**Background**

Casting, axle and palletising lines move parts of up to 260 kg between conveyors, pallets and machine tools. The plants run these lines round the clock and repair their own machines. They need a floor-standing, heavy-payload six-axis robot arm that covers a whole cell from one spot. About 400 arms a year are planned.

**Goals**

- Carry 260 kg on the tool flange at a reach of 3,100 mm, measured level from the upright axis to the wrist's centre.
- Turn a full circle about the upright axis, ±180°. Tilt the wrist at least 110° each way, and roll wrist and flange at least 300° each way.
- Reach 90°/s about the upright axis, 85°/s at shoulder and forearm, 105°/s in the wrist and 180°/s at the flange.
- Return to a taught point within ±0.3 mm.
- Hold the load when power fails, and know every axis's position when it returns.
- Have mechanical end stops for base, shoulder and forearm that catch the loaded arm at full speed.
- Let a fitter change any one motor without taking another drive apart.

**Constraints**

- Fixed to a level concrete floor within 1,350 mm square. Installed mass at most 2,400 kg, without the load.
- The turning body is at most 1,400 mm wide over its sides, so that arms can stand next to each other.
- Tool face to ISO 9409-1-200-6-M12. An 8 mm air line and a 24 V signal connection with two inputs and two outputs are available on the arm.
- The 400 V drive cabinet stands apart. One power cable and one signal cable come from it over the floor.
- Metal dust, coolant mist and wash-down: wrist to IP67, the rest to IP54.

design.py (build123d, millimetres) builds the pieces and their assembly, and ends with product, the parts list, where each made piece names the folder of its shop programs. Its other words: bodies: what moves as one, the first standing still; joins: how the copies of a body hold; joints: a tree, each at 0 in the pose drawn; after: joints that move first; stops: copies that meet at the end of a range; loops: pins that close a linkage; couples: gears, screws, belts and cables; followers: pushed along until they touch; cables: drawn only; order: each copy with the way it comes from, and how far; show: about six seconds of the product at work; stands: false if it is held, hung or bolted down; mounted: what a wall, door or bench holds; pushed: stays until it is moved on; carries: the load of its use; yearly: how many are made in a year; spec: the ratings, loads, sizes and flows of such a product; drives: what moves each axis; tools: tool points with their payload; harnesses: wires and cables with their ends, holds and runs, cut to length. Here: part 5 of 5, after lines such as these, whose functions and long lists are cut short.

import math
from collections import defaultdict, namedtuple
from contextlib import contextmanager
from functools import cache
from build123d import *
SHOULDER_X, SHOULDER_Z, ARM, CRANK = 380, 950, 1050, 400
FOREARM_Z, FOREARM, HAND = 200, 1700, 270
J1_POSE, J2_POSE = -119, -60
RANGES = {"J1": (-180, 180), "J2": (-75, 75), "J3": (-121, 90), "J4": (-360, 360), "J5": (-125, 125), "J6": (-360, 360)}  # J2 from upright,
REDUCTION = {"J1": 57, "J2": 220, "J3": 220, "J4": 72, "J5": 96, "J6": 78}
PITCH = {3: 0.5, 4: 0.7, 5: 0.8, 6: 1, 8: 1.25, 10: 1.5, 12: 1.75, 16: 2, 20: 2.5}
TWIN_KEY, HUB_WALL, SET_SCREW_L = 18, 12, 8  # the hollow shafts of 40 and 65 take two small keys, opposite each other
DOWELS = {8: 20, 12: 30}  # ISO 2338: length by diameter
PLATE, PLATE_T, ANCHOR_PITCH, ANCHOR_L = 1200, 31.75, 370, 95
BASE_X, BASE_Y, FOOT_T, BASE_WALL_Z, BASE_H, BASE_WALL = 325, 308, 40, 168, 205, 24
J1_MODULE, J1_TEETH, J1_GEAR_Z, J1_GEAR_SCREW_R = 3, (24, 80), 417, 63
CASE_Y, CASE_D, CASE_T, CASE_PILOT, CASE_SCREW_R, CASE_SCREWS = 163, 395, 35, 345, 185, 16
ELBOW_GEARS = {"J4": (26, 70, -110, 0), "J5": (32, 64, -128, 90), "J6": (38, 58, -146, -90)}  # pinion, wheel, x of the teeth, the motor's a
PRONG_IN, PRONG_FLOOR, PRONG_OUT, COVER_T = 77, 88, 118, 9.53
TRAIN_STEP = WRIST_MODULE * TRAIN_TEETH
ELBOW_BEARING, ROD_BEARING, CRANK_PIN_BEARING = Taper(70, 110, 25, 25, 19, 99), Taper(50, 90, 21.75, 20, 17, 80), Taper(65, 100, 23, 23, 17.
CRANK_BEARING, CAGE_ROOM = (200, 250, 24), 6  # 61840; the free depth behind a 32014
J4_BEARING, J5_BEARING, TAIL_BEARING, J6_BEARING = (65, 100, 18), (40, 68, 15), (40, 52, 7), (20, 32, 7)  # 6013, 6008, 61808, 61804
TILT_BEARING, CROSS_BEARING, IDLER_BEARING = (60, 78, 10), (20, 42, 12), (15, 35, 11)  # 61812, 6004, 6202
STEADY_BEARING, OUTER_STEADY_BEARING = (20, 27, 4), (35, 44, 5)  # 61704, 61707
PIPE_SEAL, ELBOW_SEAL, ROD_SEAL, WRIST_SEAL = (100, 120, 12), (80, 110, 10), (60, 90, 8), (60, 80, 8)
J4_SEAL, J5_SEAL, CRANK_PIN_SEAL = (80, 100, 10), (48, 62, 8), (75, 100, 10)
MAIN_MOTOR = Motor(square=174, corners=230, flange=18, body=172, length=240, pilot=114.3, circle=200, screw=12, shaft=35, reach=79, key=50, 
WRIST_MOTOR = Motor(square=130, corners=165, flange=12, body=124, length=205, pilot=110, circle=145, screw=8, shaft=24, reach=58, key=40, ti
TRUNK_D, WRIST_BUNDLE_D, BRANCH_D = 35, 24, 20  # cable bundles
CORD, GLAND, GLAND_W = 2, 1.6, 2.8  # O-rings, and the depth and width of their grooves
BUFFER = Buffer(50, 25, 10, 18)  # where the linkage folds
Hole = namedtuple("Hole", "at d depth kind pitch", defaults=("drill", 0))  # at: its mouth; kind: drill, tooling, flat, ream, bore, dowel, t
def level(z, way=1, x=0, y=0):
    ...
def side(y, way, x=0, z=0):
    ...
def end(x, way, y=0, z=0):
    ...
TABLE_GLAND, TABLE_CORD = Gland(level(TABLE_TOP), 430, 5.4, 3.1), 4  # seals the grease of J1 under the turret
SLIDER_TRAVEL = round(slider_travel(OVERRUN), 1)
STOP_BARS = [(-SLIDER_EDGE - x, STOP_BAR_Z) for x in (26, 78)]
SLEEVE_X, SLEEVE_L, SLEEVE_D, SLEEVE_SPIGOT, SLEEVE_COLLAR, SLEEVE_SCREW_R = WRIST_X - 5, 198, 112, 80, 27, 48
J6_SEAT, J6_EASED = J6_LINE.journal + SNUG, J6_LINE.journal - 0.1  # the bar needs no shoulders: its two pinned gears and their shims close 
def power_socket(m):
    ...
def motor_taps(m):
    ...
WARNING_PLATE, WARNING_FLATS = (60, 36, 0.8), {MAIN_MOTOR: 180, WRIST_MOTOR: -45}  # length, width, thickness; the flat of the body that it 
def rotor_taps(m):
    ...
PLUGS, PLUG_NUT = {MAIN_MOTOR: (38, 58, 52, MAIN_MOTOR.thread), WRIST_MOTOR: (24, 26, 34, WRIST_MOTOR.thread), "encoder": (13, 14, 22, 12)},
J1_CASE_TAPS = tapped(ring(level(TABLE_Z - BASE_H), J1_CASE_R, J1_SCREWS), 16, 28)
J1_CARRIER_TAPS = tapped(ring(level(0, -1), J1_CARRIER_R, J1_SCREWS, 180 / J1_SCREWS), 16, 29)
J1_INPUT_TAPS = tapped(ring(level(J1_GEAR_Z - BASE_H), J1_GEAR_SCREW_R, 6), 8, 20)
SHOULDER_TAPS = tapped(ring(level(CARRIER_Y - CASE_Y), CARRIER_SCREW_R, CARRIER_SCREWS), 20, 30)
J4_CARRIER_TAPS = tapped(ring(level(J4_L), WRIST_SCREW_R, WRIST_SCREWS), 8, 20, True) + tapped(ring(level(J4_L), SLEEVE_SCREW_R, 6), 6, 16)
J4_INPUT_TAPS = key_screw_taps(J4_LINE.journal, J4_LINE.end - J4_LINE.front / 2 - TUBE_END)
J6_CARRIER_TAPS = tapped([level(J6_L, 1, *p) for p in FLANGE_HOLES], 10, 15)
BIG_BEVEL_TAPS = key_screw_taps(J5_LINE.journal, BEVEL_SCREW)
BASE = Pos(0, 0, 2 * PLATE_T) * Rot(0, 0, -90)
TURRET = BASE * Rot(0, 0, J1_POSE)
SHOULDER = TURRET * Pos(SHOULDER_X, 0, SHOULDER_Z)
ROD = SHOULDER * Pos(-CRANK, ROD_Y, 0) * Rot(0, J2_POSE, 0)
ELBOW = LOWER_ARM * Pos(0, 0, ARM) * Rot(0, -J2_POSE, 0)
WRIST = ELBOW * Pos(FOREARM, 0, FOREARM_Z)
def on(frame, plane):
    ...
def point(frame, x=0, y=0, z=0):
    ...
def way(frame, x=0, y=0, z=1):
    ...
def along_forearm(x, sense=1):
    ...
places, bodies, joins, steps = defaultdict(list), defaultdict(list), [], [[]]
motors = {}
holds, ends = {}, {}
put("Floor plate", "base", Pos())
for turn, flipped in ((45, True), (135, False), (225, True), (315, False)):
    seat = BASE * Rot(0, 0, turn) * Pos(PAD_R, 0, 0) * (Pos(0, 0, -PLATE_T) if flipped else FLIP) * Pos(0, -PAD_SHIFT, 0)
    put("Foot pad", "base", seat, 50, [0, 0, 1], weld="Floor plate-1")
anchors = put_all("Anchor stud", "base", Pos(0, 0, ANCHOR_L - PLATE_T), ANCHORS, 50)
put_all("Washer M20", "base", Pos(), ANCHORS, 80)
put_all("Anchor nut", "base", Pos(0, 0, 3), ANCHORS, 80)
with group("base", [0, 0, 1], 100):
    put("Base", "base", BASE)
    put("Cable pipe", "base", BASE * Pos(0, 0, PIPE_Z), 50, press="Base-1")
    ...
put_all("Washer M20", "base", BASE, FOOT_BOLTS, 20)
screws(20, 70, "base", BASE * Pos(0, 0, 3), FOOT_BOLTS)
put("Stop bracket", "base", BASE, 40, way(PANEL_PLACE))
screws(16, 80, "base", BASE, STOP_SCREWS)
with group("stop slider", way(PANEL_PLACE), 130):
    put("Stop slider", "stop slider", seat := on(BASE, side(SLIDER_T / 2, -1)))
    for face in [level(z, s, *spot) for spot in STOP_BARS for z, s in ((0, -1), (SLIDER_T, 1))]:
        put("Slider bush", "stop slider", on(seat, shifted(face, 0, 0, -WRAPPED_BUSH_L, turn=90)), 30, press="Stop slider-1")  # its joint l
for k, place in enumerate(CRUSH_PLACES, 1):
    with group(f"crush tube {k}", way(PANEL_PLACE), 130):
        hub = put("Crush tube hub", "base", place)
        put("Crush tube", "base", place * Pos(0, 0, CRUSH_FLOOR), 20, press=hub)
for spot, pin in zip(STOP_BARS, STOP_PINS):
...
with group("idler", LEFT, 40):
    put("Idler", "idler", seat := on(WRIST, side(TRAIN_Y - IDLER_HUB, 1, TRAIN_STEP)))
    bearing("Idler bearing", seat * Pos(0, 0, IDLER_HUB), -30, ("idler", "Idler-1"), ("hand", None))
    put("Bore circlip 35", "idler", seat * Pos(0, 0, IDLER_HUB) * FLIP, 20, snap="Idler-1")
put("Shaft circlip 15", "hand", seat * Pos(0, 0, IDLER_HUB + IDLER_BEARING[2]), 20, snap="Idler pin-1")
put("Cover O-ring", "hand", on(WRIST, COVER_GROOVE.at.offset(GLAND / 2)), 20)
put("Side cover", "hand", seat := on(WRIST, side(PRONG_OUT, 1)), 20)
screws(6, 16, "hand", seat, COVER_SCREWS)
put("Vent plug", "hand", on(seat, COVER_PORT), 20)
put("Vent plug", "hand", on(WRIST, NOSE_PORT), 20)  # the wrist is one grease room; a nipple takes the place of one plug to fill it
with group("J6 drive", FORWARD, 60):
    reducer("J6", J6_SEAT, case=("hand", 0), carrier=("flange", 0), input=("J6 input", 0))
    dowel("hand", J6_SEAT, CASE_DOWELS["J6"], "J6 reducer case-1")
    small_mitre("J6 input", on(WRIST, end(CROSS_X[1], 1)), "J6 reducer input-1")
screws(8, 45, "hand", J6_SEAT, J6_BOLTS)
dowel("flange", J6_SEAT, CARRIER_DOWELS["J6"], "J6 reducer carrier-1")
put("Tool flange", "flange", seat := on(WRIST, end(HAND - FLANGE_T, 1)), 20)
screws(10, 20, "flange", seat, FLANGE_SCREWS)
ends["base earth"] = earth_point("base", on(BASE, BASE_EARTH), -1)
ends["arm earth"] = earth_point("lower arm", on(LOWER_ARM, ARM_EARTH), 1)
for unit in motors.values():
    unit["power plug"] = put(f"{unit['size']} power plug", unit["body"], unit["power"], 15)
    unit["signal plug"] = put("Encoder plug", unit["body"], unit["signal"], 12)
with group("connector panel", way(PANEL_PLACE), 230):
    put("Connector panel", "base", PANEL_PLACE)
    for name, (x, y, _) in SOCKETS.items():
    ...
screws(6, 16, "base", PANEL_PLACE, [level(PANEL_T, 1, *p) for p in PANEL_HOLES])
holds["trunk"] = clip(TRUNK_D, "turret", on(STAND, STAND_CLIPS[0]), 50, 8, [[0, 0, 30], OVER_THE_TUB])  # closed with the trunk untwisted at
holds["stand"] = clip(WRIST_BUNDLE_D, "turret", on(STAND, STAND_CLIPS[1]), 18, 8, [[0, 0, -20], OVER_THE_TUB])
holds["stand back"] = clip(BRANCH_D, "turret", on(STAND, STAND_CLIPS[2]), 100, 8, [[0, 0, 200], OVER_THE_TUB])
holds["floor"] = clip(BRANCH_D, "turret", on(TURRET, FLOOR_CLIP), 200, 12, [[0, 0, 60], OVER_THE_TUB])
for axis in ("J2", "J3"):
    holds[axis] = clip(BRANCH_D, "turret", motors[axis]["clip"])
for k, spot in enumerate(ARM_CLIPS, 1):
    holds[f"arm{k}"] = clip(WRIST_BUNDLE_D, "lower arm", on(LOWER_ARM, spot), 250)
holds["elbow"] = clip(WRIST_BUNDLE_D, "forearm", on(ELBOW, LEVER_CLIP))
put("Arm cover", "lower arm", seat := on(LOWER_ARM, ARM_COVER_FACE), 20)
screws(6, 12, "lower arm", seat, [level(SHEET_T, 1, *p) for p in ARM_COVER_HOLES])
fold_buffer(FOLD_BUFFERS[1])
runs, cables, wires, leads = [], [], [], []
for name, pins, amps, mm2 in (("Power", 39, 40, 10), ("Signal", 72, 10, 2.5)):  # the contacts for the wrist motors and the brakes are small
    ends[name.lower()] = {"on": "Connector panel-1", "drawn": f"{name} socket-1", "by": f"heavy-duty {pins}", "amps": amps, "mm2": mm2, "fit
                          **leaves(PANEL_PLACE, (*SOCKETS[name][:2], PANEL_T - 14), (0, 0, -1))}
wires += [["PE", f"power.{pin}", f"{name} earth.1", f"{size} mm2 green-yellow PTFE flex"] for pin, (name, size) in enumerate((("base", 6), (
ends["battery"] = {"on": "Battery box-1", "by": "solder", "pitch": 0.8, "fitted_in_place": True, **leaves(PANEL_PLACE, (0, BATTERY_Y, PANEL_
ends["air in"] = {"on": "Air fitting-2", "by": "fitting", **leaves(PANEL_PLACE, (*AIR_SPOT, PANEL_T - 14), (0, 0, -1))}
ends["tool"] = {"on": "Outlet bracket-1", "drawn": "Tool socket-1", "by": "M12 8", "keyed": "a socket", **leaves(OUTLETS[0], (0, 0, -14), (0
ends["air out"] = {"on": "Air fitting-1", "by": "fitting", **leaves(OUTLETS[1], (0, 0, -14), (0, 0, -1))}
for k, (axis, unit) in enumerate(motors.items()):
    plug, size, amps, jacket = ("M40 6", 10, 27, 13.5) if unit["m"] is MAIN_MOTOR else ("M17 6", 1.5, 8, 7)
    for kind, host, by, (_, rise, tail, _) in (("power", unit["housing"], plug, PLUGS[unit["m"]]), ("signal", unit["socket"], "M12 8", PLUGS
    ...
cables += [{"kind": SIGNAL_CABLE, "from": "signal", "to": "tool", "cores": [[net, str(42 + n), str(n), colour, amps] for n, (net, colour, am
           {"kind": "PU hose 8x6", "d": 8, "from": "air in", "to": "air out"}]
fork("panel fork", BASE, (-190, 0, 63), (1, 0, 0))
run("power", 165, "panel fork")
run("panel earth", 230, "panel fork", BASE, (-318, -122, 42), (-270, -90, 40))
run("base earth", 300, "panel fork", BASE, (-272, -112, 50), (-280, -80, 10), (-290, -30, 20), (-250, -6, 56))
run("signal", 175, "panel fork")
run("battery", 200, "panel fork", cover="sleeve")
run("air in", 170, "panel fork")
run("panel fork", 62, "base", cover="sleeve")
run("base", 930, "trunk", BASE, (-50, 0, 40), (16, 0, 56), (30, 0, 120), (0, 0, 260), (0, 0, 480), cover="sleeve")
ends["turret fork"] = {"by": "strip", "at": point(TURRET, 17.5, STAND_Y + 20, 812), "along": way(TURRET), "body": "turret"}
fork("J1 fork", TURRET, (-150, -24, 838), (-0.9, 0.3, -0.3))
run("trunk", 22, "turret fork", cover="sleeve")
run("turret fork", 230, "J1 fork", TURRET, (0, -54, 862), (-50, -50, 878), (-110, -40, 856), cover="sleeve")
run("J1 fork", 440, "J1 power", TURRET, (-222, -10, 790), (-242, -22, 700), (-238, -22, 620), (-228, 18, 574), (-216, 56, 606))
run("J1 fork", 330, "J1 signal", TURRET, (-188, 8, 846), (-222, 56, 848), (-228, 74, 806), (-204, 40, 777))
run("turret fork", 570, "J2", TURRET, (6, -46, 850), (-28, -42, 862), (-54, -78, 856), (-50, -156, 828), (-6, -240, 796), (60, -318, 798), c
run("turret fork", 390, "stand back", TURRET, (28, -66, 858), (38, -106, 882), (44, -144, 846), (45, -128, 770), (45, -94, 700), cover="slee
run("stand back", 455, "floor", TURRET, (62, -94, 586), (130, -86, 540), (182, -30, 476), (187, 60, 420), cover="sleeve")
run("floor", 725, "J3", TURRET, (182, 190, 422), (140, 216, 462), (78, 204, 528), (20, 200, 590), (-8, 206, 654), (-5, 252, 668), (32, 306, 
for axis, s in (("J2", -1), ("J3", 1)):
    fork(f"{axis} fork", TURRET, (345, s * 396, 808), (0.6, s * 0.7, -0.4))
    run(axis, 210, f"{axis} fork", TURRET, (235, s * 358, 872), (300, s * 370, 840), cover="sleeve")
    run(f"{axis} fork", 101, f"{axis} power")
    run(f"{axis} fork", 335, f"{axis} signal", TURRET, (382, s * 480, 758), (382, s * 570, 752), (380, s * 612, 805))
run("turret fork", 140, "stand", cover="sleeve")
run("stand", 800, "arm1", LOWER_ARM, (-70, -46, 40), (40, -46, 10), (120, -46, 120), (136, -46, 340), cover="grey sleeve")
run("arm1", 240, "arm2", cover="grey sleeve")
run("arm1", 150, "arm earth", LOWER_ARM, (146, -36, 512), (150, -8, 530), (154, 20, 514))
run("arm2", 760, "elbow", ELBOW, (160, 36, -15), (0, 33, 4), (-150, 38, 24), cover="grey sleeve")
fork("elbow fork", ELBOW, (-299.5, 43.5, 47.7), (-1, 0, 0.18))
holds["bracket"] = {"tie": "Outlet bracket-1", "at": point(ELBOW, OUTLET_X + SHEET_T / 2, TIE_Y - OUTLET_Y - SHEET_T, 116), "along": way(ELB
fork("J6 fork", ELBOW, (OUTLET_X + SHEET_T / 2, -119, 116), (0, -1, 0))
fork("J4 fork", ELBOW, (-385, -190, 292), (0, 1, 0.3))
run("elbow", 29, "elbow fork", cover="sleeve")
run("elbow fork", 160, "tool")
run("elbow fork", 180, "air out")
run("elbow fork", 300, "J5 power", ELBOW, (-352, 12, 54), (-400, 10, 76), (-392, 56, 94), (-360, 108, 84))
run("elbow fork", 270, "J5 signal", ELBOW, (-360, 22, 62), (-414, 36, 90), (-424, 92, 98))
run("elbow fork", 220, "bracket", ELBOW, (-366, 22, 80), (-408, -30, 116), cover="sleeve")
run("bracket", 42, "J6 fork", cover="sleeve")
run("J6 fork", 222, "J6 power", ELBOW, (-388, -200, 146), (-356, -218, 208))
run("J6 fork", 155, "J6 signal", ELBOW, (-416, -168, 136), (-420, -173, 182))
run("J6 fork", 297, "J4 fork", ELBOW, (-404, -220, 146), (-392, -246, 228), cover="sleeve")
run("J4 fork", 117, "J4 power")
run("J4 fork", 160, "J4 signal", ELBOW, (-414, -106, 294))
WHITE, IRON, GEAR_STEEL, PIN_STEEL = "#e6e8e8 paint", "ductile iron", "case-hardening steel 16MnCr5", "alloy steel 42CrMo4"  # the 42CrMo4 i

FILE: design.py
MADE = [(["Floor plate", "Foot pad"], "mild steel S235", "#161616 paint"), (["Base"], "cast iron", "#4d5254 paint"), (["Connector panel", "Crush tube", "Crush tube hub"], "mild steel S235", "#4d5254 paint"),
        (["Stop bracket", "Stop slider"], "structural steel S355", "#4d5254 paint"), (["Stop bar"], PIN_STEEL, "chrome"), (["Stop slug"], "aluminium 3003-H14", "aluminium"),
        (["Turntable", "Stop dog", "Turret", "Adapter", "Lower arm", "Crank", "Rod", "Elbow housing"], IRON, WHITE),
        (["Forearm flange", "Forearm collar"], "cast steel", WHITE), (["Forearm tube", "Forearm boss"], "structural steel S355", WHITE),
        (["Wrist body", "Tilt housing"], "aluminium A356", WHITE), (["J5 disc", "Side cover"], "aluminium 6061-T6", WHITE), (["Cable stand", "Clamp bracket", "Outlet bracket"], "mild steel S235", "#b4b7b9 paint"),
        (["Arm cover", "Pin keeper", "Index plate"], "mild steel S235", WHITE), (["Main cap gasket", "Wrist cap gasket"], "rubber NBR", "black rubber"),
        (["Centre gear", "J1 pinion", "J4 pinion", "J5 pinion", "J6 pinion", "J4 wheel", "J5 wheel", "J6 wheel", "Train gear", "Idler"], PIN_STEEL, "bright steel"),
        (["Elbow pin", "Crank pin", "Cross shaft", "Idler pin", "J4 shaft", "J4 tail", "J4 nose", "J5 shaft", "J5 tail", "J5 nose", "J6 shaft"], PIN_STEEL, "bright steel"), (["Lever pin", "Pin sleeve"], PIN_STEEL, WHITE),
        (["Cable pipe", "Bearing plate", "J4 spacer", "Outer steady ring", "Neck sleeve", "Cartridge"], "steel C45", "bright steel"), (["Elbow cap", "Crank cap", "Rod cap", "Tool flange"], "steel C45", "blackened steel"),
        (["Main encoder cap", "Wrist encoder cap"], "PC-ABS V0", "#b01c1c plastic"), (["Pipe bush"], "acetal (POM)", "black plastic"), (["Encoder board"], "FR4", "green plastic")]
pieces = {name: {"folder": name.lower().replace(" ", "_"), "material": material, "finish": finish} for names, material, finish in MADE for name in names}


def bought(piece, name, finish, material=None, grams=None, taps=(), male=()):
    threads = [{"male": outside, "d": h.d, "pitch": h.pitch, "from": point(h.at.location), "to": point(h.at.location, 0, 0, -h.depth)} for outside, holes in ((False, taps), (True, male)) for h in holes]
    pieces[piece] = {k: v for k, v in dict(bought=name, finish=finish, material=material, grams=grams, threads=threads).items() if v}


def thread(d, pitch, length, mouth=Plane.XY):
    return [Hole(mouth, d, length, "tap", pitch)]


for size, m, name, grams in (("Main", MAIN_MOTOR, "AC servo motor 400 V 5.5 kW, 40 N m (115 peak), 27 A, 4000 rpm, with 90 V spring brake of 70 N m, flange 174", (8500, 11000, 4000, 7500)),
                             ("Wrist", WRIST_MOTOR, "AC servo motor 400 V 2.7 kW, 12 N m (35 peak), 8 A, 4000 rpm, with 90 V spring brake of 20 N m, flange 130", (3800, 4600, 1800, 3000))):
    for part, finish, taps, g in zip(("housing", "stator", "brake", "rotor"), ("#141416 paint", "copper", "zinc steel", "bright steel"), (motor_taps(m), (), (), rotor_taps(m)), grams):
        bought(f"{size} motor {part}", name, finish, "steel", g, taps, thread(m.thread, m.pitch, 10, power_socket(m)) if part == "housing" else ())
for unit, name, grams, taps in (
        ("J1", "hollow cycloidal reducer with main bearings, size 500C, 57 to 1, 4900 N m", (56000, 92000, 12000), (J1_CASE_TAPS, J1_CARRIER_TAPS, J1_INPUT_TAPS)),
        ("Shoulder", "cycloidal reducer with main bearings, size 700, 220 to 1, 7000 N m", (25000, 75000, 2000), ((), SHOULDER_TAPS, ())),
        ("J4", "hollow cycloidal reducer with main bearings, size 200C, 72 to 1, 1960 N m", (8000, 19000, 1200), ((), J4_CARRIER_TAPS, J4_INPUT_TAPS)),
        ("J5", "cycloidal reducer with main bearings, size 175, 96 to 1, 1715 N m", (8500, 12800, 700), ((), (), ())),
        ("J6", "cycloidal reducer with main bearings, size 80, 78 to 1, 784 N m", (5000, 5800, 150), ((), J6_CARRIER_TAPS, ()))):
    for part, finish, g, t in zip(("case", "carrier", "input"), ("#141416 paint", "blackened steel", "ground steel"), grams, taps):
        bought(f"{unit} reducer {part}", name, finish, "alloy steel", g, t)
for unit, name, sizes, grams in (
        ("Elbow", "tapered bearing 32014", ELBOW_BEARING, (270, 570)), ("Rod", "tapered bearing 30210", ROD_BEARING, (178, 362)), ("Crank pin", "tapered bearing 32013", CRANK_PIN_BEARING, (200, 430)),
        ("Crank", "sealed ball bearing 61840, clearance C4", CRANK_BEARING, (1500, 1200)),
        ("J4", "sealed ball bearing 6013", J4_BEARING, (245, 195)), ("J5", "sealed ball bearing 6008", J5_BEARING, (105, 85)), ("Tail", "sealed ball bearing 61808", TAIL_BEARING, (19, 15)),
        ("J6", "sealed ball bearing 61804", J6_BEARING, (10, 8)), ("Tilt", "sealed ball bearing 61812", TILT_BEARING, (58, 46)), ("Cross", "open ball bearing 6004", CROSS_BEARING, (39, 30)),
        ("Idler", "sealed ball bearing 6202", IDLER_BEARING, (26, 19)), ("Steady", "sealed ball bearing 61704", STEADY_BEARING, (3.3, 2.6)),
        ("Outer steady", "sealed ball bearing 61707", OUTER_STEADY_BEARING, (8.5, 6.5))):
    for part, g in zip(("outer", "inner"), grams):
        bought(f"{unit} bearing {part} ring", "{}, {} x {} x {}".format(name, *sizes), "ground steel", "bearing steel 100Cr6", g)
for unit, sizes, grams in (("Pipe", PIPE_SEAL, 90), ("Elbow", ELBOW_SEAL, 85), ("Rod", ROD_SEAL, 55), ("Crank pin", CRANK_PIN_SEAL, 68), ("Wrist", WRIST_SEAL, 40), ("J4", J4_SEAL, 60), ("J5", J5_SEAL, 22)):
    bought(f"{unit} seal", "rotary shaft seal {} x {} x {}, type A, nbr".format(*sizes), "black rubber", "rubber NBR", grams)
for d in (TRUNK_D, WRIST_BUNDLE_D, BRANCH_D):
    bought(f"Cable clamp {d}", f"rubber-lined steel cable clamp DIN3016, {d} mm, band 15 wide, M6", "black rubber", "zinc steel", d)
for piece in places:  # screws are class 12.9, set with thread locker
    if piece.startswith("Screw "):
        bought(piece, piece.replace("Screw", "ISO4762"), "blackened steel")
    if piece.startswith("O-ring "):
        bought(piece, piece.replace("O-ring", "ORING") + f"x{CORD}", "black rubber", "rubber NBR")
for piece, name in (("Earth screw", "ISO4762 M4x6"), ("Button screw", "ISO7380 M8x16"), ("Set screw", f"ISO4026 M6x{SET_SCREW_L}"), ("Washer M8", "ISO7089 M8"), ("Anchor stud", f"ROD M20x{ANCHOR_L}"), ("Washer M20", "ISO7089 M20"), ("Anchor nut", "ISO4032 M20"), ("Socket nut M10", "ISO4035 M10x0.75"), ("Socket nut M16", "ISO4035 M16x1.5")):
    bought(piece, name, "zinc steel")
for piece, size, grams in (("Shim 20", "20 x 28 x 1", 2.4), ("Shim 20x2", "20 x 28 x 2", 4.7), ("Shim 40", "40 x 50 x 1", 5.5), ("Shim 50", "50 x 62 x 1", 8.3), ("Shim 60", "60 x 75 x 1", 12.5)):
    bought(piece, f"shim ring {size}, steel, DIN 988", "bright steel", "steel", grams)
for piece, name, grams in (("Shaft circlip 15", "shaft circlip DIN 471 15 x 1, groove 14.3 x 1.1", 0.7), ("Shaft circlip 20", "shaft circlip DIN 471 20 x 1.2, groove 19 x 1.3", 1.3),
                           ("Shaft circlip 40", "shaft circlip DIN 471 40 x 1.75, groove 37.5 x 1.85", 6), ("Shaft circlip 65", "shaft circlip DIN 471 65 x 2.5, groove 62 x 2.65", 20),
                           ("Bore circlip 35", "bore circlip DIN 472 35 x 1.5, groove 37 x 1.6", 3.3)):
    bought(piece, name, "blackened steel", "spring steel", grams)
bought("Turntable O-ring", f"ORING {TABLE_GLAND.bore}x{TABLE_CORD}", "black rubber", "rubber NBR")
bought("Slider bush", "wrapped composite bush 25 x 28 x 25", "tin-plated steel", "mild steel strip with sintered bronze and PTFE lining", 23.4)
bought("Girth weld", "weld metal from MAG wire G4Si1, ISO 14341-A", WHITE, "structural steel S355", 410)
bought("Warning plate", "printed aluminium plate {} x {} x {}: BRAKE COMES OUT WITH MOTOR - PROP OR BLOCK THE AXIS FIRST".format(*WARNING_PLATE), "#f2c400 paint", "aluminium 6061-T6", 4.7)
bought("Cover O-ring", "O-ring 177 x 2, nbr, laid in an oval groove", "black rubber", "rubber NBR", 2.2)
bought("Big mitre gear", "mitre bevel gear, module 2.5, 36 teeth, carburised, bore 40", "ground steel", GEAR_STEEL, 560, BIG_BEVEL_TAPS)
bought("Small mitre gear", "mitre bevel gear, module 2.5, 22 teeth, carburised, bore 20", "ground steel", GEAR_STEEL, 160)
bought("Main motor key", "parallel key DIN6885 A 10 x 8 x 50, steel C45", "bright steel", "steel C45", 30)
bought("Wrist motor key", "parallel key DIN6885 A 8 x 7 x 40, steel C45", "bright steel", "steel C45", 17)
bought("Cross shaft key", "parallel key DIN6885 A 6 x 6 x 14, steel C45", "bright steel", "steel C45", 4)
bought("Shaft key", f"parallel key DIN6885 A 6 x 6 x {TWIN_KEY}, steel C45", "bright steel", "steel C45", 5)
for d, length in DOWELS.items():
    bought(f"Dowel {d}", f"ISO2338 {d}x{length}", "ground steel")
bought("Slip dowel", f"dowel pin ISO2338 12 h8 x {DOWELS[12]}, steel", "ground steel", "steel", 26.5)
bought("Spring pin 6x32", "spring pin ISO8752 6 x 32", "blackened steel", "spring steel", 4.5)
bought("Spring pin 6x40", "spring pin ISO8752 6 x 40", "blackened steel", "spring steel", 5.6)
bought("Earth lock washer", "toothed lock washer M4, DIN 6797 A, 4.3 x 8 x 0.5", "zinc steel", "spring steel", 0.1)
bought("End washer M8", "shaft end washer 8.4 x 32 x 4", "zinc steel", "steel", 23)
bought("End washer M12", "large washer 13.5 x 44 x 4", "zinc steel", "steel", 43)
bought("Buffer 50", "rubber stop buffer {} x {} on a steel plate, one stud M{} x {}".format(*BUFFER), "black rubber", "rubber NR", 95, male=thread(BUFFER.thread, PITCH[BUFFER.thread], BUFFER.stud))
bought("Grease nipple", "straight cone grease nipple M10x1", "zinc steel", "zinc steel", 6.1, male=thread(10, 1, 5.5))
bought("Vent plug", "screw plug M10x1 with captive seal, steel, hexagon socket 5", "blackened steel", "mild steel S235", 8, male=thread(10, 1, 8))
bought("Power socket", "heavy-duty connector, size 24 B, bulkhead housing with two levers, 500 V, two earth terminals and six modules: 12 contacts of 40 A, 16 of 16 A and 12 of 10 A", "grey paint", "aluminium A380", 380)
bought("Signal socket", "heavy-duty connector, size 16 B, bulkhead housing with two levers and 72 crimp contacts, 250 V", "grey paint", "aluminium A380", 290)
bought("Battery box", "battery box 4 x D cell, 6 V, with cells and a 0.5 A resettable fuse", "black plastic", "ABS", 650)
bought("Encoder socket", "circular connector, 8 pins, panel, M10x0.75, 30 V, 2 A", "black plastic", "PA6", 6, male=thread(10, 0.75, 10) + thread(12, 1, 8, level(11)))
bought("Encoder plug", "circular plug, 8 pins, angled, keyed, 30 V, 2 A", "black plastic", "PA6", 12, thread(12, 1, PLUG_NUT))
bought("Main power plug", "circular power plug, 6 pins (5 + PE), angled, keyed, with cable gland, 630 V, 70 A", "#141416 paint", "zinc", 380, thread(MAIN_MOTOR.thread, MAIN_MOTOR.pitch, PLUG_NUT))
bought("Wrist power plug", "circular power plug, 6 pins (5 + PE), angled, keyed, with cable gland, 630 V, 14 A", "#141416 paint", "zinc", 80, thread(WRIST_MOTOR.thread, WRIST_MOTOR.pitch, PLUG_NUT))
bought("Tool socket", "circular connector M12 A, 8 pins, panel, M16x1.5, 30 V, 2 A", "#3c4a44 paint", "brass", 22, male=thread(16, 1.5, 14))
bought("Air fitting", "bulkhead push-in fitting for 8 mm hose, M16x1.5, 10 bar", "nickel", "brass", 30, male=thread(16, 1.5, 14))


def hinge(name, parent, child, place, drawn=0):
    joint = {"name": name, "type": "hinge", "on": parent, "moves": child, "at": point(place), "axis": way(place)}
    return {**joint, "range": [limit - drawn for limit in RANGES[name]]} if name in RANGES else joint


def couple(follows, drive, ratio, *between):
    return {"follows": follows, "drive": drive, "ratio": ratio, "between": list(between), **({"unit": True} if "reducer" in between[0] else {})}

DRIVES = {"J1": (4900, 12250, 100), "J2": (7000, 17500, 105), "J3": (7000, 17500, 95), "J4": (1860, 4900, 120), "J5": (1715, 4280, 120), "J6": (784, 1960, 200)}  # N m rated and peak, degrees a second
COUPLED = {"J5": {"with": "J4"}, "J6": {"with": "J5"}}  # the controller makes up for the nested shafts; J6 goes with J4 as well
product = {
    "name": "Six-axis parallel-link robot arm, 260 kg, 3100 mm",
    "yearly": 400,
    "pieces": pieces,
    "bodies": dict(bodies),
    "joins": joins,
    "joints": [
        hinge("J1", "base", "turret", TURRET * Pos(0, 0, BASE_H + 60), J1_POSE),
        hinge("J2", "turret", "lower arm", on(SHOULDER, side(-CASE_Y, 1)), J2_POSE),
        hinge("J3", "turret", "crank", on(SHOULDER, side(CASE_Y, -1))),  # it has its whole range only as J2 moves with it (FOLD)
        hinge("elbow", "lower arm", "forearm", on(ELBOW, side(0, -1))),
        hinge("crank pin", "crank", "rod", on(ROD, side(0, 1))),
        hinge("J4", "forearm", "wrist", J4_SEAT),
        hinge("J5", "wrist", "hand", on(WRIST, side(0, -1))),
        hinge("J6", "hand", "flange", J6_SEAT),
        {"name": "stop slider", "type": "slide", "on": "base", "moves": "stop slider", "at": point(BASE, STOP_BARS[0][0], 0, STOP_BARS[0][1]), "axis": way(BASE, 0, 1, 0), "range": [-SLIDER_TRAVEL, SLIDER_TRAVEL]},
        hinge("J1 centre gear", "turret", "J1 centre gear", TURRET * Pos(0, 0, BASE_H + 60)),
        hinge("J4 shaft", "forearm", "J4 shaft", along_forearm(0)),
        hinge("J5 shaft", "wrist", "J5 shaft", on(WRIST, end(SLEEVE_X, 1))),
        hinge("J5 input", "wrist", "J5 input", J5_SEAT),
        hinge("J6 shaft", "wrist", "J6 shaft", on(WRIST, end(-48, 1))),
        *[hinge(name, "hand", name, on(WRIST, side(PRONG_FLOOR, 1, k * TRAIN_STEP))) for k, name in enumerate(("cross shaft 1", "idler", "cross shaft 2"))],
        hinge("J6 input", "hand", "J6 input", J6_SEAT),
        *[hinge(f"{axis} rotor", unit["body"], f"{axis} rotor", unit["rear"]) for axis, unit in motors.items()]],
    "followers": [{"joint": "stop slider", "between": ["Stop slider-1", "Stop dog-1"], "pushed": True}],
    "stops": [{"joint": "stop slider", "at": s * SLIDER_TRAVEL, "between": ["Stop slider-1", f"Crush tube-{k}"]} for k, s in enumerate((1, -1), 1)],
    "loops": [{"between": ["rod", "forearm"], "at": point(ROD, 0, 0, ARM), "axis": way(ROD, 0, 1, 0)}],
    "couples": [  # each wrist train follows its own axis only, though it also turns with the axes before it
        couple("J1 centre gear", "J1", -REDUCTION["J1"], "J1 reducer input-1", "J1 reducer carrier-1"),
        couple("J1 rotor", "J1 centre gear", -J1_TEETH[1] / J1_TEETH[0], "J1 pinion-1", "Centre gear-1"),
        couple("J2 rotor", "J2", REDUCTION["J2"], "Shoulder reducer input-1", "Shoulder reducer case-1"),
        couple("J3 rotor", "J3", REDUCTION["J3"], "Shoulder reducer input-2", "Shoulder reducer case-2"),
        couple("J4 shaft", "J4", REDUCTION["J4"], "J4 reducer input-1", "J4 reducer carrier-1"),
        couple("J5 input", "J5", -REDUCTION["J5"], "J5 reducer input-1", "J5 reducer case-1"),
        couple("J5 shaft", "J5 input", 1, "Big mitre gear-1", "Big mitre gear-2"),
        couple("J6 input", "J6", REDUCTION["J6"], "J6 reducer input-1", "J6 reducer carrier-1"),
        couple("cross shaft 2", "J6 input", -1, "Small mitre gear-3", "Small mitre gear-4"),
        couple("idler", "cross shaft 2", -1, "Idler-1", "Train gear-2"),
        couple("cross shaft 1", "idler", -1, "Train gear-1", "Idler-1"),
        couple("J6 shaft", "cross shaft 1", 1, "Small mitre gear-1", "Small mitre gear-2"),
        *[couple(f"{axis} rotor", f"{axis} shaft", wheel / pinion, f"{axis} pinion-1", f"{axis} wheel-1") for axis, (pinion, wheel, _, _) in ELBOW_GEARS.items()]],
    "drives": [{"joint": axis, "by": [motors[axis]["housing"], motors[axis]["rotor"]], "rated": rated, "peak": peak, "speed": speed, "brake": True, **COUPLED.get(axis, {})}
               for axis, (rated, peak, speed) in DRIVES.items()],
    "tools": [{"on": "Tool flange-1", "at": point(WRIST, HAND), "payload_kg": 260}],
    "harnesses": [{"name": "Arm", "after": motors["J6"]["signal plug"], "ends": ends, "holds": holds, "runs": runs, "wires": wires, "cables": cables}, *leads],
    "order": steps[0],
    "show": [{"move": {"J1": 150, "J2": 75, "J3": -20, "J5": -70}, "seconds": 2},
             {"move": {"J2": 100, "J3": -40, "J5": -50, "J6": 90}, "seconds": 1},
             {"move": {"J1": 200, "J2": 50, "J3": 20, "J4": 90, "J5": 45, "J6": -90}, "seconds": 1.5},
             {"move": {"J1": 0, "J2": 0, "J3": 0, "J4": 0, "J5": 0, "J6": 0}, "seconds": 2.5}],
    "carries": [{"on": ["Tool flange-1"], "newtons": 2550}],
    "stands": False,
    "mounted": ["Floor plate-1", *anchors],
    "spec": {"grams": 2135000, "volts": 400, "mates": [["Tool flange-1", "PCD 200"]]},  # the arm's 1,720 kg and 415 kg of floor plate and pads
}
